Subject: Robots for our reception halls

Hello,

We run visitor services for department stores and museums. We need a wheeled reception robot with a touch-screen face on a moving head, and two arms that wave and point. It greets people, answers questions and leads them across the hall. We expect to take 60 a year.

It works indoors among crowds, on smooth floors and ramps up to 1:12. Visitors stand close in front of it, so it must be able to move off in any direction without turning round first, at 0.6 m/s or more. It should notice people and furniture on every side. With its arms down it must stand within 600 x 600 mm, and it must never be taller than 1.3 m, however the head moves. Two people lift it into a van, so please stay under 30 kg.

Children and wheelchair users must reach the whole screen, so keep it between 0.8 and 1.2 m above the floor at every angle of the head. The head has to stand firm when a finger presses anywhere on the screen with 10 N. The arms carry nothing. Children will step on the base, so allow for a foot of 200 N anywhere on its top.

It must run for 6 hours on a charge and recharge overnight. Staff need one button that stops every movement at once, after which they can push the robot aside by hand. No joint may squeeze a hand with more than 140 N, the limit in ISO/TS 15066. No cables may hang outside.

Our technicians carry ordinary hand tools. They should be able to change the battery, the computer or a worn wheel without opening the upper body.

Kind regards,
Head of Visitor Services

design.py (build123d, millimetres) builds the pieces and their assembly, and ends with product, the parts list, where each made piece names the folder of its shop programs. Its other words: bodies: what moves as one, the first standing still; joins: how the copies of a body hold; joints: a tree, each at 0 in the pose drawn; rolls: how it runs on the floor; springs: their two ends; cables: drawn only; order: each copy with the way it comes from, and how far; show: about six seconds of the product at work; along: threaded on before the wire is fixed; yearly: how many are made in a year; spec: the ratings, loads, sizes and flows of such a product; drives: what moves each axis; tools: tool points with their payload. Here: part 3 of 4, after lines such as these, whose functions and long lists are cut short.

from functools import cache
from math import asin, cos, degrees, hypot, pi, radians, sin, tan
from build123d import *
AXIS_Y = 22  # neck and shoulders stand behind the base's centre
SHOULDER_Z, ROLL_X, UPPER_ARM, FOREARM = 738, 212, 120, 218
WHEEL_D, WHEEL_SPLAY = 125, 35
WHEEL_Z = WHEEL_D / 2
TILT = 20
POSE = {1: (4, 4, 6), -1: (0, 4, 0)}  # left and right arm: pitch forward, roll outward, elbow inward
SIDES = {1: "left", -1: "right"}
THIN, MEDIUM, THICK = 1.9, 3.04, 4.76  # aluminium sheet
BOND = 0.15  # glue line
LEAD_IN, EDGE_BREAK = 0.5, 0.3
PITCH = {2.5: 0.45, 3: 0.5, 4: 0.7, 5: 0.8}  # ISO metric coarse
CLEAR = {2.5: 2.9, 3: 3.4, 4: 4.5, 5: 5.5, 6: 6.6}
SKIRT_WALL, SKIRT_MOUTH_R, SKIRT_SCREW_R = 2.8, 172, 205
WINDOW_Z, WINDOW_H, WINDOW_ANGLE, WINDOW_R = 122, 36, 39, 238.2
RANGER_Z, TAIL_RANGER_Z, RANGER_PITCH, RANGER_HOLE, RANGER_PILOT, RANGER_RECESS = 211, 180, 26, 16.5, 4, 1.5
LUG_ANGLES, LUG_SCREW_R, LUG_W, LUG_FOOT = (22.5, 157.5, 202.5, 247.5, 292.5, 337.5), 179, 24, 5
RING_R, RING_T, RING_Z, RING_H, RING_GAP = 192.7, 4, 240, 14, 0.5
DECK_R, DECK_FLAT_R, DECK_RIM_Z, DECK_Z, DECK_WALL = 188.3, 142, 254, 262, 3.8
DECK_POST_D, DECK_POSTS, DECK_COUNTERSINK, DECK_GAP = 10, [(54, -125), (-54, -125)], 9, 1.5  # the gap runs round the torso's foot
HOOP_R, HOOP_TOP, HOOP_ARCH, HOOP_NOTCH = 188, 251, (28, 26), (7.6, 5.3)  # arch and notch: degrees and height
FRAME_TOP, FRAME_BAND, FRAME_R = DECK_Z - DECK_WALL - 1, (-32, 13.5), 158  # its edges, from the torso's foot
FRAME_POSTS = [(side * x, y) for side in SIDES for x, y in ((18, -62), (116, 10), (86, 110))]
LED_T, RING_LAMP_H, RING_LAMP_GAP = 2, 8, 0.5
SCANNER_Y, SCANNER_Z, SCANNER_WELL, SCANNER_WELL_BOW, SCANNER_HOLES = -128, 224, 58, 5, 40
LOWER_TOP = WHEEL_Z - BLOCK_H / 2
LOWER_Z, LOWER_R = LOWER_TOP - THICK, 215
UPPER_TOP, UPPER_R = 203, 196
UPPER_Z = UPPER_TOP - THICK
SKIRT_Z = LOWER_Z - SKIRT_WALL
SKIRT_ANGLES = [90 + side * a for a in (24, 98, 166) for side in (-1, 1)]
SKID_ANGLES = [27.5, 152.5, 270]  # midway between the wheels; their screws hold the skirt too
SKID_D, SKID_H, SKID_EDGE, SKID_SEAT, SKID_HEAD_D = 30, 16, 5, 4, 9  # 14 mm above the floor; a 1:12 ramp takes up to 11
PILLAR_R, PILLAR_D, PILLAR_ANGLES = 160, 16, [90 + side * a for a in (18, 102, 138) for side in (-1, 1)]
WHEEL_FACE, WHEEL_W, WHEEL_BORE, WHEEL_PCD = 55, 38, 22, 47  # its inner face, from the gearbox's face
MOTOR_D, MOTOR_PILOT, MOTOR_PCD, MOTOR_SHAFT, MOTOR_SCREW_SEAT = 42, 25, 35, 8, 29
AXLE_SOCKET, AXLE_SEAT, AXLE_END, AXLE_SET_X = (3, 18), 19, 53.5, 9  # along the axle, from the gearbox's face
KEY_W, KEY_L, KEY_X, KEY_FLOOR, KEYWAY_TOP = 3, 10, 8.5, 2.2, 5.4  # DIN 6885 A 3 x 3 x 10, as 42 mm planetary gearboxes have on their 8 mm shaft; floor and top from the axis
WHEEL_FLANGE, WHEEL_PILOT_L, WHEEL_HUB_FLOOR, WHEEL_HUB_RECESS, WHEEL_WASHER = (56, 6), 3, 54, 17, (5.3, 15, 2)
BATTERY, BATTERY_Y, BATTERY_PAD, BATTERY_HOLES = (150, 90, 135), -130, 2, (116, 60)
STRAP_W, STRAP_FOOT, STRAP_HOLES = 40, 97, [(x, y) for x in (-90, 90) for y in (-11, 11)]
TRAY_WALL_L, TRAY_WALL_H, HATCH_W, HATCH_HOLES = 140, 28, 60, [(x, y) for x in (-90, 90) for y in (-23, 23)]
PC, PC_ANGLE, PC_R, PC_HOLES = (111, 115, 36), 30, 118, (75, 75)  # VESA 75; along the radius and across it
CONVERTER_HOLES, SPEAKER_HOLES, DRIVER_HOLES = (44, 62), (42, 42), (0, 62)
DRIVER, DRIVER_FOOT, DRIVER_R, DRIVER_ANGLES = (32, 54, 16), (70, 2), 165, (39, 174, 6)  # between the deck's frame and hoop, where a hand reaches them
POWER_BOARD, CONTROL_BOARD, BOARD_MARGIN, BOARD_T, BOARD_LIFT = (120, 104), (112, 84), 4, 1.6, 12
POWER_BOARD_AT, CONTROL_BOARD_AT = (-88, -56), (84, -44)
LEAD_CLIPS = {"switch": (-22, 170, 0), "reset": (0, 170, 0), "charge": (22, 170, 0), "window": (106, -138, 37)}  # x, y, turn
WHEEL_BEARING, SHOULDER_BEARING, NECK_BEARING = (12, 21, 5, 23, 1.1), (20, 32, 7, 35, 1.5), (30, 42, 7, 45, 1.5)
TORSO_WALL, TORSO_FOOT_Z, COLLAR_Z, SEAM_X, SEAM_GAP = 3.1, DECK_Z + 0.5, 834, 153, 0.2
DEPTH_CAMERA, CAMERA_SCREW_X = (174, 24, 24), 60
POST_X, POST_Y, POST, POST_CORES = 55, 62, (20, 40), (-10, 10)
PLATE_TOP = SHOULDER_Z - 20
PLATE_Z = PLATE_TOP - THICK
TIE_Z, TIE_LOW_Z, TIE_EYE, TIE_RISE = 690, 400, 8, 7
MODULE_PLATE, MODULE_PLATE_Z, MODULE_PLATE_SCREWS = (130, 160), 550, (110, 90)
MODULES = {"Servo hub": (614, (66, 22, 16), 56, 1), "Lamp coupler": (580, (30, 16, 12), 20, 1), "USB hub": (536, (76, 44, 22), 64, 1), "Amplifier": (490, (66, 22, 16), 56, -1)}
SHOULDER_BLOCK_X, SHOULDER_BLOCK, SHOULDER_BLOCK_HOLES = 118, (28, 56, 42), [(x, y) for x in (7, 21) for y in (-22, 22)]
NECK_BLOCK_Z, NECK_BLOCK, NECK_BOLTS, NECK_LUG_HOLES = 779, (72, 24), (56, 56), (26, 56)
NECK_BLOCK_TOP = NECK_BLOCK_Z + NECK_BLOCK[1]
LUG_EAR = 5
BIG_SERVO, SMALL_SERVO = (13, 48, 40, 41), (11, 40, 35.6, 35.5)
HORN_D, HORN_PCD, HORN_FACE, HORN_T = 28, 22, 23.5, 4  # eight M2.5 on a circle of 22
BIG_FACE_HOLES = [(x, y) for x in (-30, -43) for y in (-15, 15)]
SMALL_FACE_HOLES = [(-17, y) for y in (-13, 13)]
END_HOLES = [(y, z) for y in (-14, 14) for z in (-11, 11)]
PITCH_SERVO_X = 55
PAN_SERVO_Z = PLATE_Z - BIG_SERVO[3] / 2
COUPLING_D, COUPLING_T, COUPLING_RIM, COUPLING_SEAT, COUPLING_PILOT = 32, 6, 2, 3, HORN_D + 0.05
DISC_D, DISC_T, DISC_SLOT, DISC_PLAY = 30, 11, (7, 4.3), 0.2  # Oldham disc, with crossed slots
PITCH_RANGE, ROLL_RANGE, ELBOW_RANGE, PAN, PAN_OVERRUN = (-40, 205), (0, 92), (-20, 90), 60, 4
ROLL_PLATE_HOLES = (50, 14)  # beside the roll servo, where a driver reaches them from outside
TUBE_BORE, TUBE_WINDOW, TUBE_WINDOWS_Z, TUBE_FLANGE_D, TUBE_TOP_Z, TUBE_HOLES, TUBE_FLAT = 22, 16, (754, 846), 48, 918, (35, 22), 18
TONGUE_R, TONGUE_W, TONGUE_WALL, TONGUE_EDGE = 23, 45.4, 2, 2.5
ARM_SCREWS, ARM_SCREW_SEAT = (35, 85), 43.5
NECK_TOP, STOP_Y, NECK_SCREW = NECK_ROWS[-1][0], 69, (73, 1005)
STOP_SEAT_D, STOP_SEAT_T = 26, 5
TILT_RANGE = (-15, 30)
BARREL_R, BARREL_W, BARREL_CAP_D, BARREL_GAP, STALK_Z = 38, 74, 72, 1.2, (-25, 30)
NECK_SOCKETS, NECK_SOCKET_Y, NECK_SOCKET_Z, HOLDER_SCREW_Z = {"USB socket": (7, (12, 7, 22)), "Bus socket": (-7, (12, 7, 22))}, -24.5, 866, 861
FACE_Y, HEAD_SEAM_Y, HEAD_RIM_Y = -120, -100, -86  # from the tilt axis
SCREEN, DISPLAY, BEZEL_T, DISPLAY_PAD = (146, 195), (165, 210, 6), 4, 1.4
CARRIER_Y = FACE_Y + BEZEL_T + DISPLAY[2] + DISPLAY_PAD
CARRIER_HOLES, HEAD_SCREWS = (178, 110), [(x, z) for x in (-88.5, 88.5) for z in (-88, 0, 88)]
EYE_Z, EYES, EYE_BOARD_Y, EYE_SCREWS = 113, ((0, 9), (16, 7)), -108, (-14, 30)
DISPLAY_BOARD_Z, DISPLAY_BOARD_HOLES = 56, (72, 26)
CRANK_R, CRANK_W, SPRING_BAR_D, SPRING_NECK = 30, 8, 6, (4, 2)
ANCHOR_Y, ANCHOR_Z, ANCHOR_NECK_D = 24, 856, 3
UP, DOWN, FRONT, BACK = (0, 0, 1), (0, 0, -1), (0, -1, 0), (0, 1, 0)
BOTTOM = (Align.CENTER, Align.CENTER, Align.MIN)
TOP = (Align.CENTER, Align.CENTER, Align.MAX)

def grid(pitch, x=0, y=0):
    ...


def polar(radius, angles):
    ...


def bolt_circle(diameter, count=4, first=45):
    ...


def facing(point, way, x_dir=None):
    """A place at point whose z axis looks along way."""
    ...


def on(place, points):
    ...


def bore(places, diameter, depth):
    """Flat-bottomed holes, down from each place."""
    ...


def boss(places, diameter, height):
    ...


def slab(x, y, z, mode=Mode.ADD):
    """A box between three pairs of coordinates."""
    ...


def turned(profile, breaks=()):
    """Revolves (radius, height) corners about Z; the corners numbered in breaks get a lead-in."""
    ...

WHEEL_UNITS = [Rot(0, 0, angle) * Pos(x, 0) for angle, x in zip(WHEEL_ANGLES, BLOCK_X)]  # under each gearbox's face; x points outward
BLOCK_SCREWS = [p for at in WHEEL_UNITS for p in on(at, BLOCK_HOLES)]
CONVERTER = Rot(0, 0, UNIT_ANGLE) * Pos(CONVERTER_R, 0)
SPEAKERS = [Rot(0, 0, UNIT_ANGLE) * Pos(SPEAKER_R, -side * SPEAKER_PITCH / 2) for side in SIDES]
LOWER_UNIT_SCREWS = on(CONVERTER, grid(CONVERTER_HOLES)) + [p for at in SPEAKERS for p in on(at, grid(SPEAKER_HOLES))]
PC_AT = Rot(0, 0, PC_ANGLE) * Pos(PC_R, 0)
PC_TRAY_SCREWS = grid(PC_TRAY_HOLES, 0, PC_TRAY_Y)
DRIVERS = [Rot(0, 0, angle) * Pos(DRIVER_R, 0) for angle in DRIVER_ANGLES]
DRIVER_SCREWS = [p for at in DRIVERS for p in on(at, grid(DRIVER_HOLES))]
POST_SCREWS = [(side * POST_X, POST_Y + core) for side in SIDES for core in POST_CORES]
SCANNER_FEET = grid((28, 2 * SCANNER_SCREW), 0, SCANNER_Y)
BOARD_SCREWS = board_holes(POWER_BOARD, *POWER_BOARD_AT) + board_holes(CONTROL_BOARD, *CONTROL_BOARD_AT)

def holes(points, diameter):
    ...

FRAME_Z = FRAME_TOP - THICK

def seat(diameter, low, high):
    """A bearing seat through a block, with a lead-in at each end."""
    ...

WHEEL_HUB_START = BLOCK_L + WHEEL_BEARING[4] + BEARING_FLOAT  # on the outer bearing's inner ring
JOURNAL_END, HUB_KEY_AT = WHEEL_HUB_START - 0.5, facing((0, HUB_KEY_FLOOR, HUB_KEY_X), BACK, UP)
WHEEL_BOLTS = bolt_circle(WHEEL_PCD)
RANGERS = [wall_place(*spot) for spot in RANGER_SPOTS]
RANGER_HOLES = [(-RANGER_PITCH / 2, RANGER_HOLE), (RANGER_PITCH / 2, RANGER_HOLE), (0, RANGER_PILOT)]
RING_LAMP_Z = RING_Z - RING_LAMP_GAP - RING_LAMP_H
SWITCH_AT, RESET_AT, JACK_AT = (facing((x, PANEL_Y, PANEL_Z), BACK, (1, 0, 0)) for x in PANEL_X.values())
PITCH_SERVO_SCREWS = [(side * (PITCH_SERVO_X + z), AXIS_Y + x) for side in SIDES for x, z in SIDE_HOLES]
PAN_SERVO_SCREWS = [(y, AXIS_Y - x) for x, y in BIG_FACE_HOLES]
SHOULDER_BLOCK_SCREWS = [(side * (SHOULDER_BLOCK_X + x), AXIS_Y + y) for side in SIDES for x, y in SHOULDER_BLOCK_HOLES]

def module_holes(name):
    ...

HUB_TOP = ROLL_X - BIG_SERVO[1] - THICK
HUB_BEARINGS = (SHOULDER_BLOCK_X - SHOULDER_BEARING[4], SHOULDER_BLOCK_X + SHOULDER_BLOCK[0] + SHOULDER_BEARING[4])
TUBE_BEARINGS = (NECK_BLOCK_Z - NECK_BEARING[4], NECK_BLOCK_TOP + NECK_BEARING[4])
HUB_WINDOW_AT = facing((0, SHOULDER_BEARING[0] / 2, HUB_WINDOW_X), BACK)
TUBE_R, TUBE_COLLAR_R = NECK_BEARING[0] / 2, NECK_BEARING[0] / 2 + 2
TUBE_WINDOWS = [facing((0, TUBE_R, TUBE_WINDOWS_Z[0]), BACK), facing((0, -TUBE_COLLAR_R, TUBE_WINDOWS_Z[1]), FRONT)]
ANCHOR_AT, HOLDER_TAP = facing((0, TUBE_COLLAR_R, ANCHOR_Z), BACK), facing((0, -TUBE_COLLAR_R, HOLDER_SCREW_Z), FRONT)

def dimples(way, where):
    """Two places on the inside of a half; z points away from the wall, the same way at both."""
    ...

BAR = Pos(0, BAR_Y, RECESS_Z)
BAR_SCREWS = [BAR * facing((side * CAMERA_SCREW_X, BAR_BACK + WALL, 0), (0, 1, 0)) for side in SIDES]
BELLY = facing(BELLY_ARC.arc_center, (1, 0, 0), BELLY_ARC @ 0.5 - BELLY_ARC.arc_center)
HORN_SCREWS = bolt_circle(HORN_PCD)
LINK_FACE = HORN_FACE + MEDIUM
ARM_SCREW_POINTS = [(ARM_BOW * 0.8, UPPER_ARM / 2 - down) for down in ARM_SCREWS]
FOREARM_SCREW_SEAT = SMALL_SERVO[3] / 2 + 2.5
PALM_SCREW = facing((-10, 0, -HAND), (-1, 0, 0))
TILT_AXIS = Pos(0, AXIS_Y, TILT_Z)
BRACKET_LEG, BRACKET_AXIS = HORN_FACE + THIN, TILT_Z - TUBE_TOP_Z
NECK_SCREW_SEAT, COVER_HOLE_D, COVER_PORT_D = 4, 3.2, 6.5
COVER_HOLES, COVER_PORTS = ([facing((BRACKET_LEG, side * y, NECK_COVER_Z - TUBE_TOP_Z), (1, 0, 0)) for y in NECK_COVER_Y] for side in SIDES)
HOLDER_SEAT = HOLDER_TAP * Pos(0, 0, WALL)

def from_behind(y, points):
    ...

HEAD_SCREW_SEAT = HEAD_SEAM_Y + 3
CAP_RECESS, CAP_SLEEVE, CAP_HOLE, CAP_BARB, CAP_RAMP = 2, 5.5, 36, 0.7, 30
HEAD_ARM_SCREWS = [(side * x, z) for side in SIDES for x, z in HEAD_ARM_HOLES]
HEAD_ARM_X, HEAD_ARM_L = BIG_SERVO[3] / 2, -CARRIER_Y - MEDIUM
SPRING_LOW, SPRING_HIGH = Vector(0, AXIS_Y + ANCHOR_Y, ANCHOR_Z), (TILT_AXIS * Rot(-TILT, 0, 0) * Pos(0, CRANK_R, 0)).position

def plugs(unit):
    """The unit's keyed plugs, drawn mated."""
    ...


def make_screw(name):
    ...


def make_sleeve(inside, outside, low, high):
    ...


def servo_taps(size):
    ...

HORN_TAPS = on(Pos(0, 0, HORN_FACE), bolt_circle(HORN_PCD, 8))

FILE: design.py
def make_coupling_disc():
    width, depth = DISC_SLOT
    with BuildPart() as disc:
        boss([Pos()], DISC_D, DISC_T)
        for face in (facing((0, 0, 0), DOWN, (1, 0, 0)), facing((0, 0, DISC_T), UP, BACK)):
            with BuildSketch(face * Rot(90, 90, 0)) as slot:
                half = [(width / 2, -depth), (width / 2, -LEAD_IN), (width / 2 + LEAD_IN, 0)]
                Polygon(*half, *[(-x, y) for x, y in reversed(half)], align=None)
            extrude(slot.sketch, DISC_D, both=True, mode=Mode.SUBTRACT)
    return disc.part


def make_spring_anchor():
    neck, r = ANCHOR_Y - TUBE_COLLAR_R, ANCHOR_NECK_D / 2
    with BuildPart() as anchor:  # thread, hexagon, neck for the hook, and head
        turned([(0, -6), (2, -6), (2, 0), (2.5, 0), (2.5, neck - 1), (r, neck - 1), (r, neck + 1), (2.5, neck + 1), (2.5, neck + 2.5), (0, neck + 2.5)], (1,))
        with BuildSketch():
            RegularPolygon(3.5, 6, major_radius=False)
        extrude(amount=2.5)
    return anchor.part


MOTOR_TAPS = on(Pos(), bolt_circle(MOTOR_PCD))
MOTOR_L, KEY_AT = 115, facing((0, KEY_FLOOR, KEY_X), BACK, UP)


def make_gearmotor():
    r = MOTOR_D / 2
    with BuildPart() as motor:  # gearbox, motor, encoder
        turned([(0, -MOTOR_L), (17, -MOTOR_L), (17, -101), (r, -101), (r, -40), (r - 1, -40), (r - 1, -39), (r, -39), (r, 0), (MOTOR_PILOT / 2, 0), (MOTOR_PILOT / 2, 2), (0, 2)])
        bore([Pos(0, 0, 2)], MOTOR_SHAFT + 0.06, 14)
        bore(MOTOR_TAPS, 4, 8)
        plugs("Gearmotor")
    return motor.part


def make_motor_shaft():
    with BuildPart() as shaft:
        boss([Pos(0, 0, -11.9)], MOTOR_SHAFT - 0.03, 25.9)
        chamfer(shaft.edges().group_by(Axis.Z)[-1], 0.3)
        with BuildSketch(KEY_AT):
            SlotOverall(KEY_L, KEY_W)
        extrude(amount=KEY_W, mode=Mode.SUBTRACT)
    return shaft.part


def make_omni_wheel():
    middle, roller_r, half = WHEEL_FACE + WHEEL_W / 2, 9, 14
    pitch_r = WHEEL_D / 2 - roller_r
    with BuildPart() as roller:
        with BuildSketch():
            with BuildLine():
                end = (WHEEL_D**2 / 4 - half**2) ** 0.5 - pitch_r
                ThreePointArc((-half, end), (0, roller_r), (half, end))
                Polyline((half, end), (half, 2), (half + 6.5, 2), (half + 6.5, 0), (-half - 6.5, 0), (-half - 6.5, 2), (-half, 2), (-half, end))
            make_face()
        revolve(axis=Axis.X)
    with BuildPart() as wheel:
        boss([Pos(0, 0, WHEEL_FACE)], WHEEL_FLANGE[0], WHEEL_W)
        for z, first in ((middle - WHEEL_W / 4, 0), (middle + WHEEL_W / 4, 22.5)):
            with BuildSketch(Plane.XY.offset(z)):
                Circle(pitch_r - roller_r - 1.5)
                with PolarLocations(pitch_r - 4, 8, first + 22.5):
                    Rectangle(20, 7)
            extrude(amount=4, both=True)
            with Locations(*[Rot(0, 0, first + 45 * k) * Pos(0, -pitch_r, z) for k in range(8)]):
                add(roller.part)
        seat(WHEEL_BORE, WHEEL_FACE, WHEEL_FACE + WHEEL_W)
        bore(on(Pos(0, 0, WHEEL_FACE + WHEEL_W), WHEEL_BOLTS), CLEAR[4], WHEEL_W)
    return wheel.part


def under(points):
    return [facing((x, y, 0), (0, 0, -1)) for x, y in points]


def make_unit(name, size, points=(), thread=3, ribs=0):
    """A boxed unit that stands on z = 0, with threads in its underside and cooling ribs on top."""
    with BuildPart() as unit:
        with BuildSketch():
            RectangleRounded(size[0], size[1], 3)
        extrude(amount=size[2])
        if points:
            bore(under(points), thread, 7)
        if ribs:
            with Locations((0, 0, size[2])), GridLocations(size[0] / (ribs + 1), 0, ribs, 1):
                Box(size[0] / (ribs + 1) / 2, size[1] - 12, 4, align=TOP, mode=Mode.SUBTRACT)
        plugs(name)
    return unit.part


def make_motor_driver():
    with BuildPart() as driver:
        with BuildSketch():
            RectangleRounded(DRIVER[0], DRIVER_FOOT[0], 6)
            holes(grid(DRIVER_HOLES), CLEAR[3])
        extrude(amount=DRIVER_FOOT[1])
        add(make_unit("Motor driver", DRIVER, ribs=3))
    return driver.part


def make_neck_socket(name):
    """Moulded on its lead, and small enough to pass the neck tube's windows."""
    with BuildPart() as socket:
        Box(*NECK_SOCKETS[name][1], align=BOTTOM)
        plugs(name)
    return socket.part


def make_module(name):
    return make_unit(name, MODULES[name][1], module_holes(name))


def make_computer():
    with BuildPart() as computer:
        add(make_unit("Computer", PC, grid(PC_HOLES), 4))
        bore([Rot(180, 0, 0)], 60, 3)  # the fan's inlet
        with Locations((PC[0] / 2, 0, PC[2] / 2)), GridLocations(0, 6, 1, 12):  # its outlet
            Box(8, 3, 16, mode=Mode.SUBTRACT)
    return computer.part


def make_speaker():
    with BuildPart() as speaker:
        add(make_unit("Speaker", (52, 52, 30), grid(SPEAKER_HOLES), 4))
        Cone(21, 8, 8, align=BOTTOM, mode=Mode.SUBTRACT)
    return speaker.part


SCANNER_TAPS = grid((SCANNER_HOLES, SCANNER_HOLES))


def make_scanner():
    with BuildPart() as scanner:
        add(make_unit("Scanner", (50, 50, DECK_Z - SCANNER_Z), SCANNER_TAPS))
        top = DECK_Z - SCANNER_Z
        turned([(0, top), (21, top), (21, top + 5), (20, top + 5), (17.5, 67), (15.5, 70), (0, 70)])
        slab((-3.5, 3.5), (0, 22), (top, 69))  # the rib in its blind sector
        corners = on(Pos(0, 0, top), SCANNER_TAPS)
        bore(corners, 5.5, 1.5)  # its own four screws
        boss([p * Pos(0, 0, -1.5) for p in corners], 4.5, 1.2)
    return scanner.part


def make_ranger():
    with BuildPart() as ranger:
        slab((-24, 24), (-10, 10), (-11, -6))
        for x, diameter in RANGER_HOLES:
            boss([Pos(x, 0, -6)], diameter - 2 * BOND, 5.3 if x else 6 - RANGER_RECESS)
        bore([Pos(x, 0, 0) for x, _ in RANGER_HOLES[:2]], 12, 2)
        plugs("Ranger")
    return ranger.part


DEPTH_CAMERA_TAPS = [facing((side * CAMERA_SCREW_X, DEPTH_CAMERA[1] / 2, 0), (0, 1, 0)) for side in SIDES]


def make_depth_camera():
    with BuildPart() as camera:
        Box(*DEPTH_CAMERA)
        bore([facing((x, -DEPTH_CAMERA[1] / 2, 0), (0, -1, 0)) for x in (-28, 22, 46)], 14, 1)  # projector, colour and infrared lenses
        bore(DEPTH_CAMERA_TAPS, 3, 7)
    return camera.part


def make_display():
    with BuildPart() as display:
        Box(*DISPLAY, align=TOP)
    return display.part


DISPLAY_BOARD_T = 5


def make_display_board():
    with BuildPart() as board:
        boss(grid(DISPLAY_BOARD_HOLES), 6, DISPLAY_BOARD_T)
        slab((-40, 40), (-17, 17), (DISPLAY_BOARD_T - BOARD_T, DISPLAY_BOARD_T))
        slab((-26, 26), (-13, 13), (DISPLAY_BOARD_T, DISPLAY_BOARD_T + 6))
        bore(on(Pos(0, 0, DISPLAY_BOARD_T), grid(DISPLAY_BOARD_HOLES)), CLEAR[3], DISPLAY_BOARD_T)
        plugs("Display board")
    return board.part


def make_head_camera():
    with BuildPart() as camera:
        slab((EYE_SCREWS[0] - 5, EYE_SCREWS[1] + 5), (EYE_BOARD_Y, EYE_BOARD_Y + BOARD_T), (-7, 7))
        for x, diameter in EYES:
            boss([facing((x, EYE_BOARD_Y, 0), (0, -1, 0))], diameter - 0.6, 9.3)
        bore(from_behind(EYE_BOARD_Y + BOARD_T, [(x, 0) for x in EYE_SCREWS]), 3.2, BOARD_T)
    return camera.part


def make_stop_button():
    with BuildPart() as button:  # contacts, M16 x 1 barrel, collar and mushroom
        turned([(0, -30), (7, -30), (7, -12), (8, -12), (8, 0), (10, 0), (10, 2), (6, 2), (6, 4), (12, 4), (12, 7), (9, 9), (0, 10)])
    return button.part


def make_rocker():
    with BuildPart() as switch:
        Box(19, 12.7, 11, align=TOP)
        Box(7.8, 4.8, 17, align=TOP)
        Box(21, 15, 2, align=BOTTOM)
        with BuildSketch(Plane.XZ):
            Polygon((-8, 2), (8, 2), (8, 5), (-8, 3), align=None)
        extrude(amount=5, both=True)
    return switch.part


def make_reset_button():
    with BuildPart() as button:
        turned([(0, -14), (4.75, -14), (4.75, -2), (3.5, -2), (3.5, 3), (2, 3), (2, 8), (0, 8)])
        Box(6, 0.6, 19.1, align=TOP)
    return button.part


def make_jack():
    with BuildPart() as jack:
        turned([(0, -13), (3.25, -13), (3.25, -8), (4, -8), (4, 0), (5, 0), (5, 2), (2.8, 2), (2.8, -7), (0, -7)])
    return jack.part


def make_panel_nut(thread, flats, height):
    with BuildPart() as nut:
        with BuildSketch():
            RegularPolygon(flats / 2, 6, major_radius=False)
            Circle(thread / 2, mode=Mode.SUBTRACT)
        extrude(amount=height)
    return nut.part


def make_key(width):
    with BuildPart() as key:
        with BuildSketch():
            SlotOverall(KEY_L - 0.1, width - 0.02)
        extrude(amount=width)
    return key.part


def make_grommet(hole, length):
    """Half a millimetre tight in its hole."""
    r = hole / 2 + 0.25
    with BuildPart() as grommet:
        turned([(r - 1.25, -length), (r - 0.45, -length), (r, 0.6 - length), (r, 0), (r + 1.25, 0), (r + 1.25, 0.8), (r - 0.85, 0.8), (r - 1.25, 0.4)])
    return grommet.part


def make_slot_nut():
    half = [(2.9, -0.5), (2.9, -1.8), (5.2, -1.8), (5.2, -3.3), (3.2, -5.3)]
    with BuildPart() as nut:
        with BuildSketch(Plane.XZ):
            Polygon(*half, *[(-x, z) for x, z in reversed(half)], align=None)
        extrude(amount=6, both=True)
        bore([Pos()], 4, 6)
    return nut.part


def make_loom_tie():
    """A block that wedges in a slot of the profile, with its cable tie drawn shut."""
    half = [(6, 2), (6, 0), (3.1, 0), (3.1, -1.8), (5, -1.8), (5, -3.2)]
    with BuildPart() as tie:
        with BuildSketch(Plane.XZ):
            Polygon(*half, *[(-x, z) for x, z in reversed(half)], align=None)
            with Locations((0, TIE_RISE)):
                Circle(TIE_EYE / 2 + 1.3)
                Circle(TIE_EYE / 2, mode=Mode.SUBTRACT)
        extrude(amount=2.5, both=True)
    return tie.part


def make_lead_clip():
    with BuildPart() as clip:
        with BuildSketch(Plane.XZ):
            Rectangle(14, 2, align=(Align.CENTER, Align.MIN))
            with Locations((0, TIE_RISE)):
                Circle(TIE_EYE / 2 + 1.3)
                Circle(TIE_EYE / 2 - 1, mode=Mode.SUBTRACT)
        extrude(amount=5, both=True)
    return clip.part


def make_ring_lamp():
    """Stuck round the hoop; its diodes look up."""
    with BuildPart() as strip:
        add(make_sleeve(2 * HOOP_R, 2 * (HOOP_R + LED_T), 0, RING_LAMP_H))
        slab((-6, 6), (0, 300), (0, RING_LAMP_H), Mode.SUBTRACT)
    return strip.part


# ================================================================ where everything stands
FLIP = Rot(180, 0, 0)
WHEELS = [at * facing((0, 0, WHEEL_Z), (1, 0, 0), (0, 1, 0)) for at in WHEEL_UNITS]  # on the axis, at the gearbox's face: z points outward and y up
HEAD = TILT_AXIS * Rot(-TILT, 0, 0)
NECK = Pos(0, AXIS_Y, 0)

SHOULDER = {s: Pos(0, AXIS_Y, SHOULDER_Z) * Rot(0, 0, 90 - 90 * s) for s in SIDES}  # x points outward
KNUCKLE = {s: SHOULDER[s] * Rot(-s * POSE[s][0], 0, 0) * Pos(ROLL_X, 0, 0) for s in SIDES}
UPPER = {s: KNUCKLE[s] * Rot(0, -POSE[s][1], 0) for s in SIDES}
ELBOW = {s: UPPER[s] * Pos(0, 0, -UPPER_ARM) for s in SIDES}
FORE = {s: ELBOW[s] * Rot(0, POSE[s][2], 0) for s in SIDES}
HUB = {s: KNUCKLE[s] * facing((-ROLL_X, 0, 0), (1, 0, 0), (0, 0, s)) for s in SIDES}  # z outward, y forward
SHOULDER_BLOCKS = [SHOULDER[s] * facing((SHOULDER_BLOCK_X, 0, 0), (1, 0, 0), (0, 1, 0)) for s in SIDES]
CHEEKS = [UPPER[s] * facing((0, 0, -UPPER_ARM / 2), (0, way * s, 0), (1, 0, 0)) for s in SIDES for way in (-1, 1)]
COUPLINGS = [*[HUB[s] * Pos(0, 0, PITCH_SERVO_X + HORN_FACE) for s in SIDES], NECK * Pos(0, 0, PAN_SERVO_Z + HORN_FACE)]
MODULE_PLATE_AT = facing((0, POST_Y - POST[1] / 2, MODULE_PLATE_Z), FRONT, (1, 0, 0))
MODULES_AT = {name: MODULE_PLATE_AT * Pos(0, z - MODULE_PLATE_Z, THIN * (face > 0)) * Rot(0, 90 - 90 * face, 0) for name, (z, *_, face) in MODULES.items()}
CARRIER = HEAD * facing((0, CARRIER_Y, 0), (0, 1, 0), (-1, 0, 0))
BATTERY_AT = Pos(0, BATTERY_Y, 0)
CLIPS_AT = {lead: Pos(x, y, UPPER_TOP) * Rot(0, 0, turn) for lead, (x, y, turn) in LEAD_CLIPS.items()}
SPRING_AT = facing(SPRING_LOW, SPRING_HIGH - SPRING_LOW, (1, 0, 0)) * Pos(0, 0, SPRING_BAR_D / 2)


def horn_forward(frame, side, along):
    return frame * facing((0, 0, 0), (0, -side, 0), along)


def both_faces(servo, points, height):
    return [servo * facing((x, y, way * height), (0, 0, way)) for way in (1, -1) for x, y in points]


def level(z, points, flip=False):
    return [Pos(0, 0, z) * (p if isinstance(p, Location) else Pos(*p)) * (FLIP if flip else Pos()) for p in points]


def back_to_back(frame, low, high):
    return [frame * Pos(0, 0, low) * FLIP, frame * Pos(0, 0, high)]


ROLL_SERVOS = [horn_forward(KNUCKLE[s], s, (1, 0, 0)) for s in SIDES]
ELBOW_SERVOS = [horn_forward(FORE[s], s, (0, 0, 1)) for s in SIDES]
TILT_SERVO = HEAD * facing((0, 0, 0), (1, 0, 0), BACK)
ROLL_HORNS = [horn_forward(UPPER[s], s, (1, 0, 0)) for s in SIDES]
ELBOW_HORNS = [horn_forward(ELBOW[s], s, UP) for s in SIDES]
TILT_HORN = TILT_AXIS * facing((0, 0, 0), (1, 0, 0), UP)
WHEEL_RINGS = [p for w in WHEELS for p in back_to_back(w, AXLE_SEAT, WHEEL_HUB_START)]
SHOULDER_RINGS = [p for s in SIDES for p in back_to_back(HUB[s], *HUB_BEARINGS)]
NECK_RINGS = back_to_back(NECK, *TUBE_BEARINGS)
HERE = [Pos()]

PLACES = {
    # chassis and wheels
    "Lower plate": [Pos(0, 0, LOWER_Z)],
    "Wheel block": WHEELS,
    "Wheel bearing outer": WHEEL_RINGS,
    "Wheel bearing inner": WHEEL_RINGS,
    "Axle": WHEELS,
    "Gearmotor": WHEELS,
    "Gearmotor shaft": WHEELS,
    "Motor screw": [p for w in WHEELS for p in on(w * Pos(0, 0, MOTOR_SCREW_SEAT), bolt_circle(MOTOR_PCD))],
    "Key": [w * KEY_AT for w in WHEELS],
    "Axle set screw": [w * facing((0, KEY_FLOOR + KEY_W + 5, AXLE_SET_X), (0, 1, 0)) for w in WHEELS],
    "Bearing spacer": [w * Pos(0, 0, AXLE_SEAT + WHEEL_BEARING[2]) for w in WHEELS],
    "Hub key": [w * HUB_KEY_AT for w in WHEELS],
    "Wheel hub": WHEELS,
    "Wheel washer": [w * Pos(0, 0, WHEEL_HUB_FLOOR) for w in WHEELS],
    "Wheel screw": [w * Pos(0, 0, WHEEL_HUB_FLOOR + WHEEL_WASHER[2]) for w in WHEELS],
    "Omni wheel": WHEELS,
    "Wheel bolt": [p for w in WHEELS for p in on(w * Pos(0, 0, WHEEL_FACE + WHEEL_W), WHEEL_BOLTS)],
    "Block screw": level(LOWER_Z, BLOCK_SCREWS, True),
    "Battery tray": [BATTERY_AT * Pos(0, 0, LOWER_Z - THIN) * Rot(0, 0, 90)],
    "Hatch screw": level(LOWER_Z - THIN, on(BATTERY_AT, HATCH_HOLES) + on(PC_AT, PC_TRAY_SCREWS), True),
    "Battery pad": [BATTERY_AT * Pos(0, 0, LOWER_Z + BATTERY[2] + BATTERY_PAD) * FLIP],
    "Battery": level(LOWER_Z, [BATTERY_AT]),
    "Battery screw": level(LOWER_Z - THIN, on(BATTERY_AT, grid(BATTERY_HOLES)), True),
    "Battery strap": [BATTERY_AT * Pos(0, 0, LOWER_TOP)],
    "Strap screw": on(BATTERY_AT * Pos(0, 0, LOWER_TOP + THIN), STRAP_HOLES),
    "Computer tray": level(LOWER_Z - THIN, [PC_AT]),
    "Computer": level(LOWER_Z, [PC_AT]),
    "Computer screw": level(LOWER_Z - THIN, on(PC_AT, grid(PC_HOLES)), True),
    "Converter": level(LOWER_TOP, [CONVERTER]),
    "Speaker": level(LOWER_TOP, SPEAKERS),
    "Unit screw": level(LOWER_Z, LOWER_UNIT_SCREWS, True),
    "Pillar": level(LOWER_TOP, polar(PILLAR_R, PILLAR_ANGLES)),
    "Pillar screw": level(LOWER_Z, polar(PILLAR_R, PILLAR_ANGLES), True) + level(UPPER_TOP, polar(PILLAR_R, PILLAR_ANGLES)),
    "Upper plate": [Pos(0, 0, UPPER_Z)],
    "Board standoff": level(UPPER_Z, BOARD_SCREWS),
    "Power board": level(UPPER_Z + BOARD_LIFT, [POWER_BOARD_AT]),
    "Control board": level(UPPER_Z + BOARD_LIFT, [CONTROL_BOARD_AT]),
    "Board screw": level(UPPER_Z + BOARD_LIFT + BOARD_T, BOARD_SCREWS),
    "Motor driver": level(UPPER_TOP, DRIVERS),
    "Driver screw": level(UPPER_TOP + DRIVER_FOOT[1], DRIVER_SCREWS),
    "Scanner bracket": [Pos(0, SCANNER_Y, UPPER_TOP) * Rot(0, 0, 90)],
    "Scanner": [Pos(0, SCANNER_Y, SCANNER_Z)],
    "Scanner screw": level(SCANNER_Z - THIN, [(x, SCANNER_Y + y) for x, y in SCANNER_TAPS], True),
    "Scanner bracket screw": level(UPPER_TOP + THIN, SCANNER_FEET),
    "Deck post": level(UPPER_TOP, DECK_POSTS),
    "Deck screw": level(DECK_Z, DECK_POSTS),
    "Frame post": level(UPPER_TOP, FRAME_POSTS),
    "Deck frame": [Pos(0, 0, FRAME_Z)],
    "Frame screw": level(FRAME_TOP, FRAME_POSTS) + level(UPPER_Z, FRAME_POSTS + DECK_POSTS, True),
    "Lead clip": list(CLIPS_AT.values()),
    # base covers
    "Skirt": HERE,
    "Skirt screw": level(SKIRT_Z, polar(SKIRT_SCREW_R, SKIRT_ANGLES), True),
    "Skid": level(SKIRT_Z, polar(SKIRT_SCREW_R, SKID_ANGLES), True),
    "Skid screw": level(SKIRT_Z - SKID_SEAT, polar(SKIRT_SCREW_R, SKID_ANGLES), True),
    "Base shell": HERE,
    "Shell lug": [Rot(0, 0, a) for a in LUG_ANGLES],
    "Lug screw": level(UPPER_TOP + LUG_FOOT, polar(LUG_SCREW_R, LUG_ANGLES)),
    "Ranger": RANGERS,
    "Base window": [Pos(0, 0, WINDOW_Z) * Rot(0, 0, 270)],
    "Window lamp": [Pos(0, 0, WINDOW_Z) * Rot(0, 0, 270)],
    "Rear panel": HERE,
    "Main switch": [SWITCH_AT],
    "Reset button": [RESET_AT],
    "Reset nut": [RESET_AT],
    "Charge socket": [JACK_AT],
    "Socket nut": [JACK_AT * Pos(0, 0, -2) * FLIP],
    "Light ring": [Pos(0, 0, RING_Z)],
    "Deck hoop": [Pos(0, 0, UPPER_TOP)],
    "Ring lamp": [Pos(0, 0, RING_LAMP_Z)],
    "Deck": HERE,
    # spine, modules and shoulder frame
    "Spine post": [Pos(s * POST_X, POST_Y, UPPER_TOP) for s in SIDES],
    "Post screw": level(UPPER_Z, POST_SCREWS, True) + level(PLATE_TOP, POST_SCREWS),
    "Slot nut": on(MODULE_PLATE_AT, grid(MODULE_PLATE_SCREWS)),
    "Module plate": [MODULE_PLATE_AT],
    "Tray washer": on(MODULE_PLATE_AT * Pos(0, 0, THIN), grid(MODULE_PLATE_SCREWS)),
    "Tray screw": on(MODULE_PLATE_AT * Pos(0, 0, THIN + 0.8), grid(MODULE_PLATE_SCREWS)),
    "Loom tie": [facing((s * POST_X, POST_Y + POST[1] / 2, z), BACK, (1, 0, 0)) for s, z in ((-1, TIE_LOW_Z), (-1, TIE_Z), (1, TIE_Z))],
    **{name: [at] for name, at in MODULES_AT.items()},
    "Module screw": [p * FLIP for name, at in MODULES_AT.items() for p in on(at * Pos(0, 0, -THIN), module_holes(name))],
    "Shoulder plate": [Pos(0, 0, PLATE_Z)],
    "Shoulder block": SHOULDER_BLOCKS,
    "Shoulder block screw": level(PLATE_Z, SHOULDER_BLOCK_SCREWS, True),
    "Shoulder bearing outer": SHOULDER_RINGS,
    "Shoulder bearing inner": SHOULDER_RINGS,
    # servos: left and right pitch, pan, left and right roll, tilt
    "Servo case": [
        *[SHOULDER[s] * facing((PITCH_SERVO_X, 0, 0), (1, 0, 0), (0, s, 0)) for s in SIDES],
        NECK * facing((0, 0, PAN_SERVO_Z), UP, (0, -1, 0)),
        *ROLL_SERVOS,
        TILT_SERVO,
    ],
    "Servo output": [*[p * Pos(0, 0, -HORN_FACE) for p in COUPLINGS], *ROLL_HORNS, TILT_HORN],
    "Servo idler": [p * FLIP for p in (*ROLL_HORNS, *ELBOW_HORNS, TILT_HORN)],
    "Servo screw": level(PLATE_Z, PITCH_SERVO_SCREWS, True) + level(PLATE_TOP, PAN_SERVO_SCREWS),
    "Coupling": COUPLINGS,
    "Coupling screw": [p for at in COUPLINGS for p in on(at * Pos(0, 0, COUPLING_SEAT), HORN_SCREWS)],
    "Coupling disc": [at * Pos(0, 0, COUPLING_T + DISC_PLAY) for at in COUPLINGS],
    # torso covers
    "Torso front": HERE,
    "Torso back": HERE,
    "Front collar lug": HERE,
    "Back collar lug": HERE,
    "Collar screw": level(NECK_BLOCK_TOP + LUG_EAR, grid(NECK_LUG_HOLES, 0, AXIS_Y)),
    "Front foot bracket": HERE,
    "Back foot bracket": HERE,
    "Front waist rib": HERE,
    "Back waist rib": HERE,
    "Front chest rib": HERE,
    "Back chest rib": HERE,
    "Front shoulder rib": HERE,
    "Back shoulder rib": HERE,
    "Chest liner": HERE,
    "Camera barrel": [BAR],
    "Depth camera": [BAR],
    "Barrel screw": BAR_SCREWS,
    "Belly strip": [BELLY],
    "Belly lamp": [BELLY],
    # arms
    "Shoulder hub": [HUB[s] for s in SIDES],
    "Roll plate": [HUB[s] * Pos(0, 0, HUB_TOP) for s in SIDES],
    "Hub screw": [p * FLIP for s in SIDES for p in on(HUB[s] * Pos(0, 0, HUB_TOP), END_HOLES)],
    "Roll plate screw": [p for s in SIDES for p in on(HUB[s] * Pos(0, 0, HUB_TOP + THICK), grid(ROLL_PLATE_HOLES))],
    "Hub circlip": [HUB[s] * Pos(0, 0, HUB_BEARINGS[0]) for s in SIDES],
    "Knuckle half": [KNUCKLE[s] * turn for s in SIDES for turn in (Pos(), FLIP)],
    "Knuckle screw": [p for at in ROLL_SERVOS for p in both_faces(at, BIG_FACE_HOLES[:2], TONGUE_W / 2)],
    "Arm link": [at * Pos(0, 0, HORN_FACE) for at in CHEEKS],
    "Arm spacer": [at * Pos(0, 0, -HORN_FACE) for at in CHEEKS[::2]],
    "Arm spacer screw": [at * Pos(0, 0, LINK_FACE) for at in CHEEKS],
    "Link screw": [p for at in CHEEKS for end in (-1, 1) for p in on(at * Pos(0, end * UPPER_ARM / 2, LINK_FACE), HORN_SCREWS)],
    "Upper arm half": CHEEKS,
    "Arm screw": [p for at in CHEEKS for p in on(at * Pos(0, 0, ARM_SCREW_SEAT), ARM_SCREW_POINTS)],
    "Elbow servo case": ELBOW_SERVOS,
    "Elbow servo output": ELBOW_HORNS,
    "Forearm outer": [FORE[s] for s in SIDES],
    "Forearm inner": [FORE[s] for s in SIDES],
    "Forearm screw": [p for at in ELBOW_SERVOS for p in both_faces(at, SMALL_FACE_HOLES, FOREARM_SCREW_SEAT)],
    "Palm screw": [FORE[s] * PALM_SCREW for s in SIDES],
    # neck
    "Neck spacer": level(PLATE_TOP, grid(NECK_BOLTS, 0, AXIS_Y)),
    "Neck block": [NECK * Pos(0, 0, NECK_BLOCK_Z)],
    "Neck bolt": level(NECK_BLOCK_TOP, grid(NECK_BOLTS, 0, AXIS_Y)),
    "Neck bearing outer": NECK_RINGS,
    "Neck bearing inner": NECK_RINGS,
    "Neck tube": [NECK],
    "Neck circlip": [NECK * Pos(0, 0, TUBE_BEARINGS[0])],
    "Tilt bracket": [NECK * Pos(0, 0, TUBE_TOP_Z) * Rot(0, 0, 90 - 90 * s) for s in SIDES],
    "Grommet": [p for s, cheek in zip(SIDES, CHEEKS[1::2]) for p in (HUB[s] * HUB_WINDOW_AT, *on(cheek, [(0, end * UPPER_ARM / 2, LINK_FACE) for end in (-1, 1)]))],
    "Socket holder": [NECK],
    "Holder screw": [NECK * HOLDER_SEAT],
    **{name: [NECK * Pos(x, NECK_SOCKET_Y, NECK_SOCKET_Z)] for name, (x, _) in NECK_SOCKETS.items()},
    "Tube grommet": [NECK * p for p in TUBE_WINDOWS],
    "Spring anchor": [NECK * ANCHOR_AT],
    "Head spring": [SPRING_AT],
    "Tube screw": on(NECK * Pos(0, 0, TUBE_TOP_Z + THIN), grid(TUBE_HOLES)),
    "Tilt servo screw": both_faces(TILT_SERVO, BIG_FACE_HOLES, HEAD_ARM_X + THIN),
    "Neck cover left": HERE,
    "Neck cover right": HERE,
    "Neck cover screw": [NECK * Pos(-THIN, 0, TUBE_TOP_Z) * p * FLIP for p in COVER_HOLES],
    "Nape screw": [facing((-NECK_SCREW_SEAT, *NECK_SCREW), (-1, 0, 0))],
    "Stop button": [Pos(0, STOP_Y, NECK_TOP)],
    "Button nut": [Pos(0, STOP_Y, NECK_TOP - STOP_SEAT_T) * FLIP],
    # head
    "Head bezel": [HEAD],
    "Display": [HEAD * facing((0, FACE_Y + BEZEL_T, 0), (0, -1, 0), (1, 0, 0))],
    "Display pad": [CARRIER * Pos(s * 68, 0, 0) * FLIP for s in SIDES],
    "Head carrier": [CARRIER],
    "Carrier screw": on(CARRIER * Pos(0, 0, MEDIUM), grid(CARRIER_HOLES)),
    "Display board": [CARRIER * Pos(0, DISPLAY_BOARD_Z, MEDIUM)],
    "Display board screw": on(CARRIER * Pos(0, DISPLAY_BOARD_Z, MEDIUM + DISPLAY_BOARD_T), grid(DISPLAY_BOARD_HOLES)),
    "Head camera": [HEAD * Pos(0, 0, EYE_Z)],
    "Camera screw": [HEAD * p for p in from_behind(EYE_BOARD_Y + BOARD_T, [(x, EYE_Z) for x in EYE_SCREWS])],
    "Head arm": [HEAD * facing((s * HEAD_ARM_X, CARRIER_Y + MEDIUM, 0), (0, 1, 0), (s, 0, 0)) for s in SIDES],
    "Head arm screw": on(CARRIER * Pos(0, 0, MEDIUM + THIN), HEAD_ARM_SCREWS),
    "Spring bar": [HEAD * facing((-HEAD_ARM_X, CRANK_R, 0), (1, 0, 0), BACK)],
    "Spring bar screw": [HEAD * facing((s * (HEAD_ARM_X + THIN), CRANK_R, 0), (s, 0, 0)) for s in SIDES],
    "Head back": [HEAD],
    "Head screw": [HEAD * p for p in from_behind(HEAD_SCREW_SEAT, HEAD_SCREWS)],
    "Tilt horn screw": both_faces(TILT_HORN, HORN_SCREWS, BRACKET_LEG),
    "Tilt cap": [HEAD * facing((s * (BARREL_W / 2 - CAP_RECESS), 0, 0), (s, 0, 0)) for s in SIDES],
}

SCREWS = {  # machine screws and set screws go in with medium thread locker; deck, skirt and skid screws have a dry nylon patch instead, as the liquid cracks ABS
    "Motor screw": "ISO4762 M4x35",
    "Axle set screw": "ISO4026 M4x5",
    "Wheel screw": "ISO7380 M5x12",
    "Wheel bolt": "ISO4762 M4x45",
    "Block screw": "ISO7380 M5x12",
    "Strap screw": "ISO7380 M4x6",
    "Hatch screw": "ISO7380 M4x6",
    "Battery screw": "ISO7380 M4x8",
    "Unit screw": "ISO7380 M4x10",
    "Pillar screw": "ISO7380 M5x14",
    "Board screw": "ISO7380 M3x6",
    "Driver screw": "ISO7380 M3x6",
    "Scanner screw": "ISO7380 M3x8",
    "Scanner bracket screw": "ISO7380 M4x6",
    "Deck screw": "ISO10642 M4x12",
    "Frame screw": "ISO7380 M4x12",
    "Skirt screw": "ISO7380 M4x8",
    "Skid screw": "ISO7380 M4x12",
    "Lug screw": "ISO7380 M4x10",
    "Post screw": "ISO4762 M5x16",
    "Tray screw": "ISO7380 M4x8",
    "Computer screw": "ISO7380 M4x8",
    "Module screw": "ISO7380 M3x8",
    "Shoulder block screw": "ISO4762 M4x12",
    "Servo screw": "ISO4762 M3x8",
    "Coupling screw": "ISO4762 M2.5x6",
    "Collar screw": "ISO7380 M4x12",
    "Barrel screw": "ISO7380 M3x10",
    "Hub screw": "ISO4762 M3x8",
    "Roll plate screw": "ISO4762 M3x10",
    "Knuckle screw": "ISO7380 M3x6",
    "Link screw": "ISO4762 M2.5x6",
    "Arm screw": "ISO7380 M3x20",
    "Arm spacer screw": "ISO7380 M4x10",
    "Forearm screw": "ISO7380 M3x6",
    "Palm screw": "TAPPING 2.9x16",
    "Neck bolt": "ISO4762 M4x90",
    "Tube screw": "ISO7380 M3x6",
    "Holder screw": "ISO7380 M3x8",
    "Tilt servo screw": "ISO7380 M3x5",
    "Neck cover screw": "TAPPING 2.9x8",
    "Nape screw": "TAPPING 2.9x13",
    "Carrier screw": "TAPPING 2.9x9.5",
    "Display board screw": "ISO7380 M3x8",
    "Camera screw": "TAPPING 2.9x9.5",
    "Head arm screw": "ISO7380 M3x5",
    "Spring bar screw": "ISO7380 M3x8",
    "Head screw": "TAPPING 2.9x13",
    "Tilt horn screw": "ISO4762 M2.5x5",
}


def placed(name, piece=None):
    return [at * (make_screw(SCREWS[name]) if piece is None else piece) for at in PLACES[name]]


def threads(places, size, depth):
    return [{"male": False, "d": size, "pitch": PITCH[size], "from": list(p.position), "to": list((p * Pos(0, 0, -depth)).position)} for p in places]


def fine_thread(male, start, end, d=16, pitch=1):
    return [{"male": male, "d": d, "pitch": pitch, "from": [0, 0, start], "to": [0, 0, end]}]


def made(name, material, finish):
    return {name: {"folder": name.lower().replace(" ", "_"), "material": material, "finish": finish}}


def bought(name, finish, grams, tapped_holes=None, **more):
    return {"bought": name, "finish": finish, "grams": grams, **({"threads": tapped_holes} if tapped_holes else {}), **more}


WHITE, GREY, SILVER, BLACK, SMOKED = "#f1efe9 paint", "#a3a09a paint", "#b9b7b2 paint", "black plastic", "#55525a plastic"
SHEET, BAR_STOCK, BARE, DARK = "aluminium 5052-H32", "aluminium 6061-T6", "aluminium", "black paint"
MADE = [
    ("ABS", WHITE, "Base shell, Torso front, Torso back"),
    ("ABS", GREY, "Skirt, Deck"),
    ("PA12", WHITE, "Knuckle half, Upper arm half, Forearm outer, Forearm inner, Neck cover left, Neck cover right, Head bezel, Head back, Tilt cap"),
    ("PA12", SILVER, "Chest liner, Camera barrel"),
    ("PA12", DARK, "Rear panel"),
    ("PA12", BLACK, "Skid"),
    ("PA12", "white plastic", "Shell lug, Socket holder, Front collar lug, Back collar lug, Front foot bracket, Back foot bracket, Front waist rib, Back waist rib, Front chest rib, Back chest rib, Front shoulder rib, Back shoulder rib"),
    ("acrylic", SMOKED, "Base window, Belly strip"),
    ("acrylic", "clear", "Light ring"),
    ("foam", "black foam", "Battery pad, Display pad"),
    ("mild steel S235", "zinc steel", "Lower plate"),
    (SHEET, BARE, "Upper plate, Shoulder plate, Computer tray, Battery tray, Battery strap, Head carrier, Module plate, Roll plate"),
    (SHEET, "black anodised aluminium", "Deck frame, Deck hoop, Scanner bracket, Tilt bracket, Head arm, Arm link"),
    (BAR_STOCK, BARE, "Wheel block, Shoulder block, Neck block, Pillar, Deck post, Frame post, Neck spacer, Arm spacer, Coupling, Shoulder hub, Neck tube"),
    ("aluminium 6063-T6", BARE, "Spine post"),
    ("steel C45", "blackened steel", "Axle, Wheel hub, Bearing spacer, Spring bar"),
    ("spring steel", "blackened steel", "Head spring"),
    ("FR4", "green plastic", "Power board, Control board"),
]
BIG_SERVO_NAME = "bus servo 12 V, 6 N m stall, 63 rpm, 200:1, 12-bit encoder, RS-485"
SMALL_SERVO_NAME = "bus servo 12 V, 2.5 N m stall, 55 rpm, 193:1, 12-bit encoder, RS-485"
MOTOR_NAME = "geared DC motor 42 mm, 24 V 40 W, 30:1, 110 rpm, keyed shaft, with encoder"
PIECES = {
    **{k: v for material, finish, names in MADE for name in names.split(", ") for k, v in made(name, material, finish).items()},
    **{name: {"bought": standard, "finish": "zinc steel"} for name, standard in SCREWS.items()},
    "Wheel bearing outer": bought("flanged ball bearing F6801-2RS 12 x 21 x 5", "steel", 5),
    "Wheel bearing inner": bought("flanged ball bearing F6801-2RS 12 x 21 x 5", "steel", 2),
    "Shoulder bearing outer": bought("flanged ball bearing F6804-2RS 20 x 32 x 7", "steel", 14),
    "Shoulder bearing inner": bought("flanged ball bearing F6804-2RS 20 x 32 x 7", "steel", 6),
    "Neck bearing outer": bought("flanged ball bearing F6806-2RS 30 x 42 x 7", "steel", 18),
    "Neck bearing inner": bought("flanged ball bearing F6806-2RS 30 x 42 x 7", "steel", 9),
    "Hub circlip": bought("circlip DIN 471 20 x 1.2", "blackened steel", 1.3, material="spring steel", flexible=True),
    "Neck circlip": bought("circlip DIN 471 30 x 1.5", "blackened steel", 3.3, material="spring steel", flexible=True),
    "Gearmotor": bought(MOTOR_NAME, "steel", 600, threads(MOTOR_TAPS, 4, 8)),
    "Gearmotor shaft": bought(MOTOR_NAME, "steel", 10),
    "Omni wheel": bought("double omni wheel 125 mm, 22 mm bore, four holes on a circle of 47, 30 kg", "dark grey rubber", 560),
    "Wheel washer": bought("washer DIN 7349 M5", "zinc steel", 2.4, material="mild steel S235"),
    "Servo case": bought(BIG_SERVO_NAME, BLACK, 110, threads(servo_taps(BIG_SERVO), 3, 4.5)),
    "Servo output": bought(BIG_SERVO_NAME, BARE, 15, threads(HORN_TAPS, 2.5, HORN_T)),
    "Elbow servo case": bought(SMALL_SERVO_NAME, BLACK, 60, threads(servo_taps(SMALL_SERVO), 3, 4.5)),
    "Elbow servo output": bought(SMALL_SERVO_NAME, BARE, 12, threads(HORN_TAPS, 2.5, HORN_T)),
    "Servo idler": bought("idler ring 28 mm, eight M2.5", BARE, 5, threads(HORN_TAPS, 2.5, HORN_T)),
    "Coupling disc": bought("Oldham coupling disc 30 mm, 7 N m", BLACK, 8, material="acetal (POM)"),
    "Spring anchor": bought("grooved anchor post M4 for tension springs", "zinc steel", 2, [{"male": True, "d": 4, "pitch": PITCH[4], "from": [0, 0, 0], "to": [0, 0, -6]}], material="steel C45"),
    "Battery": bought("lithium-ion battery pack 25.2 V 20 Ah with 40 A protection board, 40 A fuse and thermistor", "blue plastic", 3000, threads(under(grid(BATTERY_HOLES)), 4, 7)),
    "Converter": bought("DC-DC converter 24 V to 12 V 20 A", BARE, 300, threads(under(grid(CONVERTER_HOLES)), 4, 7)),
    "Motor driver": bought("H-bridge motor driver 24 V 10 A", DARK, 50),
    "Speaker": bought("boxed loudspeaker 4 ohm 5 W", BLACK, 110, threads(under(grid(SPEAKER_HOLES)), 4, 7)),
    "Computer": bought("mini PC 24 V 45 W with fan, SSD and wireless module, VESA 75", "dark grey paint", 650, threads(under(grid(PC_HOLES)), 4, 7)),
    "USB hub": bought("self-powered USB 3 hub 24 V, 5 ports of 1.5 A", BLACK, 80, threads(under(module_holes("USB hub")), 3, 7)),
    "Amplifier": bought("audio amplifier 24 V 2 x 5 W", BLACK, 45, threads(under(module_holes("Amplifier")), 3, 7)),
    "Servo hub": bought("servo bus hub 12 V 20 A, 8 ports with resettable fuses (2.5 A hold, 5 A trip), USB to RS-485", BLACK, 40, threads(under(module_holes("Servo hub")), 3, 7)),
    "Lamp coupler": bought("keyed coupler, 3 poles, 3 A", BLACK, 6, threads(under(module_holes("Lamp coupler")), 3, 7)),
    "USB socket": bought("USB-C extension lead's socket, 5 V 3 A", BLACK, 5),
    "Bus socket": bought("servo bus extension lead's socket, 4 poles, 12 V 3 A", BLACK, 3),
    "Scanner": bought("laser scanner 5 V, 240 degrees, 5.6 m, USB", BLACK, 160, threads(under(SCANNER_TAPS), 3, 7)),
    "Ranger": bought("ultrasonic ranger 5 V, I2C", BLACK, 10),
    "Depth camera": bought("colour and depth camera 5 V, USB", BLACK, 170, threads(DEPTH_CAMERA_TAPS, 3, 7)),
    "Display": bought("touch display 9.7 inch, 1024 x 768", "#a9c8ea plastic", 330),
    "Display board": bought("display and touch controller 5 V, USB-C", "green plastic", 35),
    "Head camera": bought("camera module with microphone 5 V, USB", BLACK, 8),
    "Stop button": bought("emergency stop button 16 mm, latching, normally closed, 24 V 3 A", "#8e1420 plastic", 17, fine_thread(True, 0, -12)),
    "Main switch": {"bought": "SWITCH rocker"},
    "Reset button": bought("push button 7 mm, momentary, normally open, 24 V 1 A", "black plastic", 2, fine_thread(True, 3, -2, 7, 0.75)),
    "Reset nut": bought("panel nut M7 x 0.75", "zinc steel", 1, fine_thread(False, 0, 2, 7, 0.75), material="brass C360"),
    "Charge socket": {"bought": "JACK 5.5x2.1"},
    "Socket nut": {"bought": "ISO4035 M8x1"},
    "Board standoff": {"bought": "STANDOFF M3x12"},
    "Tray washer": {"bought": "ISO7089 M4", "finish": "zinc steel"},
    "Button nut": bought("panel nut M16 x 1", "zinc steel", 3, fine_thread(False, 0, 3), material="brass C360"),
    "Key": bought("parallel key DIN 6885 A 3 x 3 x 10", "steel", 0.7, material="steel C45"),
    "Hub key": bought("parallel key DIN 6885 A 4 x 4 x 10", "steel", 1.1, material="steel C45"),
    "Loom tie": bought("twist-in cable tie clip for slot 6, with its tie", BLACK, 1, material="PA6"),
    "Lead clip": bought("self-adhesive cable clip, with its tie", BLACK, 1, material="PA6"),
    "Tube grommet": bought("slit push-in cable grommet for a 16 mm hole", "black rubber", 0.4, material="rubber"),
    "Grommet": bought("slit push-in cable grommet for a 14 mm hole", "black rubber", 0.3, material="rubber"),
    "Slot nut": bought("T-slot nut M4, slot 6", "zinc steel", 3, threads([Pos(0, 0, -0.5)], 4, 4.8), material="mild steel S235"),
    "Ring lamp": bought("side-emitting RGB LED strip 5 V 4 W", "white plastic", 30),
    "Window lamp": bought("RGB LED strip 5 V 1 W", "white plastic", 8),
    "Belly lamp": bought("RGB LED strip 5 V 0.5 W", "white plastic", 4),
}


# ================================================================ bodies, joints and drives
def each(names, part=None, of=1):
    """The copies of these pieces; with part, only that one of so many equal shares of them, from 0."""
    out = []
    for name in names.split(", "):
        share = len(PLACES[name]) // of
        out += [f"{name}-{k + 1}" for k in (range(len(PLACES[name])) if part is None else range(part * share, (part + 1) * share))]
    return out


def way(place, direction=UP):
    return [round(v, 6) for v in (place * Pos(*direction)).position - place.position]


def place_of(copy):
    name, _, number = copy.rpartition("-")
    return PLACES[name][int(number) - 1]


COUPLED = "Coupling, Coupling screw, Coupling disc"
BODIES = {
    "frame": ["Lower plate-1"],
    **{f"wheel {k + 1}": each("Axle, Gearmotor shaft, Key, Wheel bearing inner, Axle set screw, Bearing spacer, Hub key, Wheel hub, Wheel washer, Wheel screw, Omni wheel, Wheel bolt", k, 3) for k in range(3)},
    "neck": ["Servo output-3", "Servo output-6", "Servo idler-5"]
    + each(COUPLED, 2, 3)
    + each("Neck tube, Neck circlip, Neck bearing inner, Tilt bracket, Tube screw, Tilt horn screw, Socket holder, Holder screw, USB socket, Bus socket, Neck cover left, Neck cover right, Neck cover screw, Nape screw, Stop button, Button nut, Tube grommet, Spring anchor, Head spring"),
    "head": ["Servo case-6"]
    + each("Head bezel, Display, Display pad, Head carrier, Carrier screw, Display board, Display board screw, Head camera, Camera screw")
    + each("Head arm, Head arm screw, Spring bar, Spring bar screw, Head back, Head screw, Tilt servo screw, Tilt cap"),
}
JOINTS, DRIVES = [], []


def driven(name, base, moves, frame, axis, limits, by, rated, peak, speed, **more):
    """A hinge, with its limits counted from the pose; N m and degrees a second."""
    JOINTS.append({"name": name, "type": "hinge", "on": base, "moves": moves, "at": list(frame.position), "axis": way(frame, axis), **({"range": list(limits)} if limits else {}), **more})
    DRIVES.append({"joint": name, "by": by, "rated": rated, "peak": peak, "speed": speed, "brake": False})


def servo(number):
    return [f"Servo case-{number}", f"Servo output-{number}"]


for k, frame in enumerate(WHEELS):
    driven(f"wheel {k + 1}", "frame", f"wheel {k + 1}", frame, UP, None, each("Gearmotor, Gearmotor shaft", k, 3), 2, 6, 660)
driven("neck pan", "frame", "neck", NECK * Pos(0, 0, COLLAR_Z), UP, (-PAN, PAN), servo(3), 1.5, 6, 90)
driven("neck tilt", "neck", "head", TILT_AXIS, (-1, 0, 0), [a - TILT for a in TILT_RANGE], servo(6), 1.5, 6, 60)
for k, (s, side) in enumerate(SIDES.items()):
    pitch, roll, elbow = POSE[s]
    BODIES[f"{side} shoulder"] = [f"Servo output-{k + 1}", f"Servo case-{k + 4}", f"Grommet-{3 * k + 1}"] + each(COUPLED, k, 3) + each("Shoulder hub, Roll plate, Hub screw, Roll plate screw, Hub circlip, Shoulder bearing inner, Knuckle half, Knuckle screw", k, 2)
    BODIES[f"{side} upper arm"] = [f"Servo output-{k + 4}", f"Servo idler-{k + 1}", f"Servo idler-{k + 3}", f"Grommet-{3 * k + 2}", f"Grommet-{3 * k + 3}"] + each("Arm link, Link screw, Arm spacer, Arm spacer screw, Upper arm half, Arm screw, Elbow servo output", k, 2)
    BODIES[f"{side} forearm"] = each("Elbow servo case, Forearm outer, Forearm inner, Forearm screw, Palm screw", k, 2)
    driven(f"{side} pitch", "frame", f"{side} shoulder", SHOULDER[s] * Pos(SEAM_X, 0, 0), (-s, 0, 0), [a - pitch for a in PITCH_RANGE], servo(k + 1), 2, 6, 120)
    driven(f"{side} roll", f"{side} shoulder", f"{side} upper arm", KNUCKLE[s], (0, -1, 0), [a - roll for a in ROLL_RANGE], servo(k + 4), 2, 6, 120)
    driven(f"{side} elbow", f"{side} upper arm", f"{side} forearm", ELBOW[s], (0, 1, 0), [a - elbow for a in ELBOW_RANGE], each("Elbow servo case, Elbow servo output", k, 2), 0.6, 2.5, 150, after={f"{side} roll": 45})  # hanging, the hand would meet the waist


def joined(how, names, hosts):
    """Each copy with its host; the copies are shared out evenly among the hosts."""
    names, hosts = each(names), each(hosts)
    return [[name, hosts[k * len(hosts) // len(names)], how] for k, name in enumerate(names)]

JOINS = [
    *joined("glue", "Wheel bearing outer", "Wheel block"),  # retaining compound, which sets after the inner rings are clamped
    *joined("press", "Shoulder bearing outer", "Shoulder block"),
    *joined("press", "Neck bearing outer", "Neck block"),
    # the inner rings are a js5 push fit, kept between a collar and a circlip or the wheel's hub
    *joined("press", "Wheel bearing inner", "Axle"),
    *joined("press", "Shoulder bearing inner", "Shoulder hub"),
    *joined("press", "Neck bearing inner", "Neck tube"),
    *joined("press", "Board standoff", "Upper plate"),
    *joined("press", "Tube grommet", "Neck tube"),
    *[[grommet, host, "press"] for grommet, host in zip(each("Grommet"), ("Shoulder hub-1", "Arm link-2", "Arm link-2", "Shoulder hub-2", "Arm link-4", "Arm link-4"))],
    *joined("snap", "Hub circlip", "Shoulder hub"),
    *joined("snap", "Neck circlip", "Neck tube"),
    *joined("snap", "Neck cover left, Neck cover right", "Neck tube"),
    *joined("snap", "Tilt cap", "Head back"),
    *joined("snap", "Main switch", "Rear panel"),
    *[[tie, f"Spine post-{k}", "clamp"] for tie, k in zip(each("Loom tie"), (2, 2, 1))],
    *joined("glue", "Shell lug, Ranger, Base window, Rear panel", "Base shell"),
    *joined("glue", "Shell lug", "Light ring"),
    *joined("glue", "Shell lug", "Deck hoop"),
    *joined("glue", "Window lamp, Ring lamp, Belly lamp", "Base window, Deck hoop, Belly strip"),
    *joined("glue", "Front collar lug, Front foot bracket, Front waist rib, Front chest rib, Front shoulder rib, Chest liner, Belly strip", "Torso front"),
    *joined("glue", "Back collar lug, Back foot bracket, Back waist rib, Back chest rib, Back shoulder rib", "Torso back"),
    *joined("glue", "Battery pad", "Battery strap"),
    *joined("glue", "USB socket, Bus socket", "Socket holder"),
    *joined("glue", "Lead clip", "Upper plate"),
    *joined("glue", "Display pad", "Head carrier"),
]


# ================================================================ order of assembly
def put(copies, direction=UP, travel=60):
    """Steps for these copies, which come from a direction in their own coordinates."""
    steps = {}
    for copy in each(copies) if isinstance(copies, str) else copies:
        steps.setdefault(tuple(way(place_of(copy), direction)), []).append(copy)
    return [{"put": names, "from": list(origin), "travel": travel} for origin, names in steps.items()]


def group(name, origin, travel, *steps):
    """Built aside, and then put on; with no travel, origin is a path of straight moves."""
    move = {"from": list(origin), "travel": travel} if travel else {"path": origin}
    return [{"group": name, "steps": [s for some in steps for s in some]}, {"put": [f"@{name}"], **move}]


def on_pips(name, side, where):
    return put(name, way(dimples(side, where)[0]), 40)


def bearings(kind, numbers, travel=40):
    return [step for n in numbers for step in put([f"{kind} bearing outer-{n}", f"{kind} bearing inner-{n}"], UP, travel)]


def pressed_shaft(kind, k, shaft):
    """The shaft goes into the bearing at its collar while a tube backs that inner ring through the block.
    A sleeve then presses the second bearing home on both of its rings, with the shaft's flange on the anvil."""
    return [*bearings(kind, [2 * k + 2]), *put([shaft], UP, 120), *bearings(kind, [2 * k + 1], 80)]


def wheel_unit(k):
    def own(name):
        return each(name, k, 3)

    return group(
        f"wheel unit {k + 1}", UP, 150,
        put(own("Wheel block")), bearings("Wheel", [2 * k + 1]), put(own("Axle"), DOWN, 90), put(own("Bearing spacer")), bearings("Wheel", [2 * k + 2]),
        group(f"keyed motor {k + 1}", way(WHEELS[k], DOWN), 60, put(own("Gearmotor, Gearmotor shaft")), put(own("Key"))),
        put(own("Motor screw")), put(own("Axle set screw")), put(own("Hub key")), put(own("Wheel hub")), put(own("Wheel washer")), put(own("Wheel screw")),
    )


def coupled_servo(k, origin, travel):
    return group(f"coupled servo {k + 1}", origin, travel, put(servo(k + 1)), put(each("Coupling", k, 3)), put(each("Coupling screw", k, 3)))
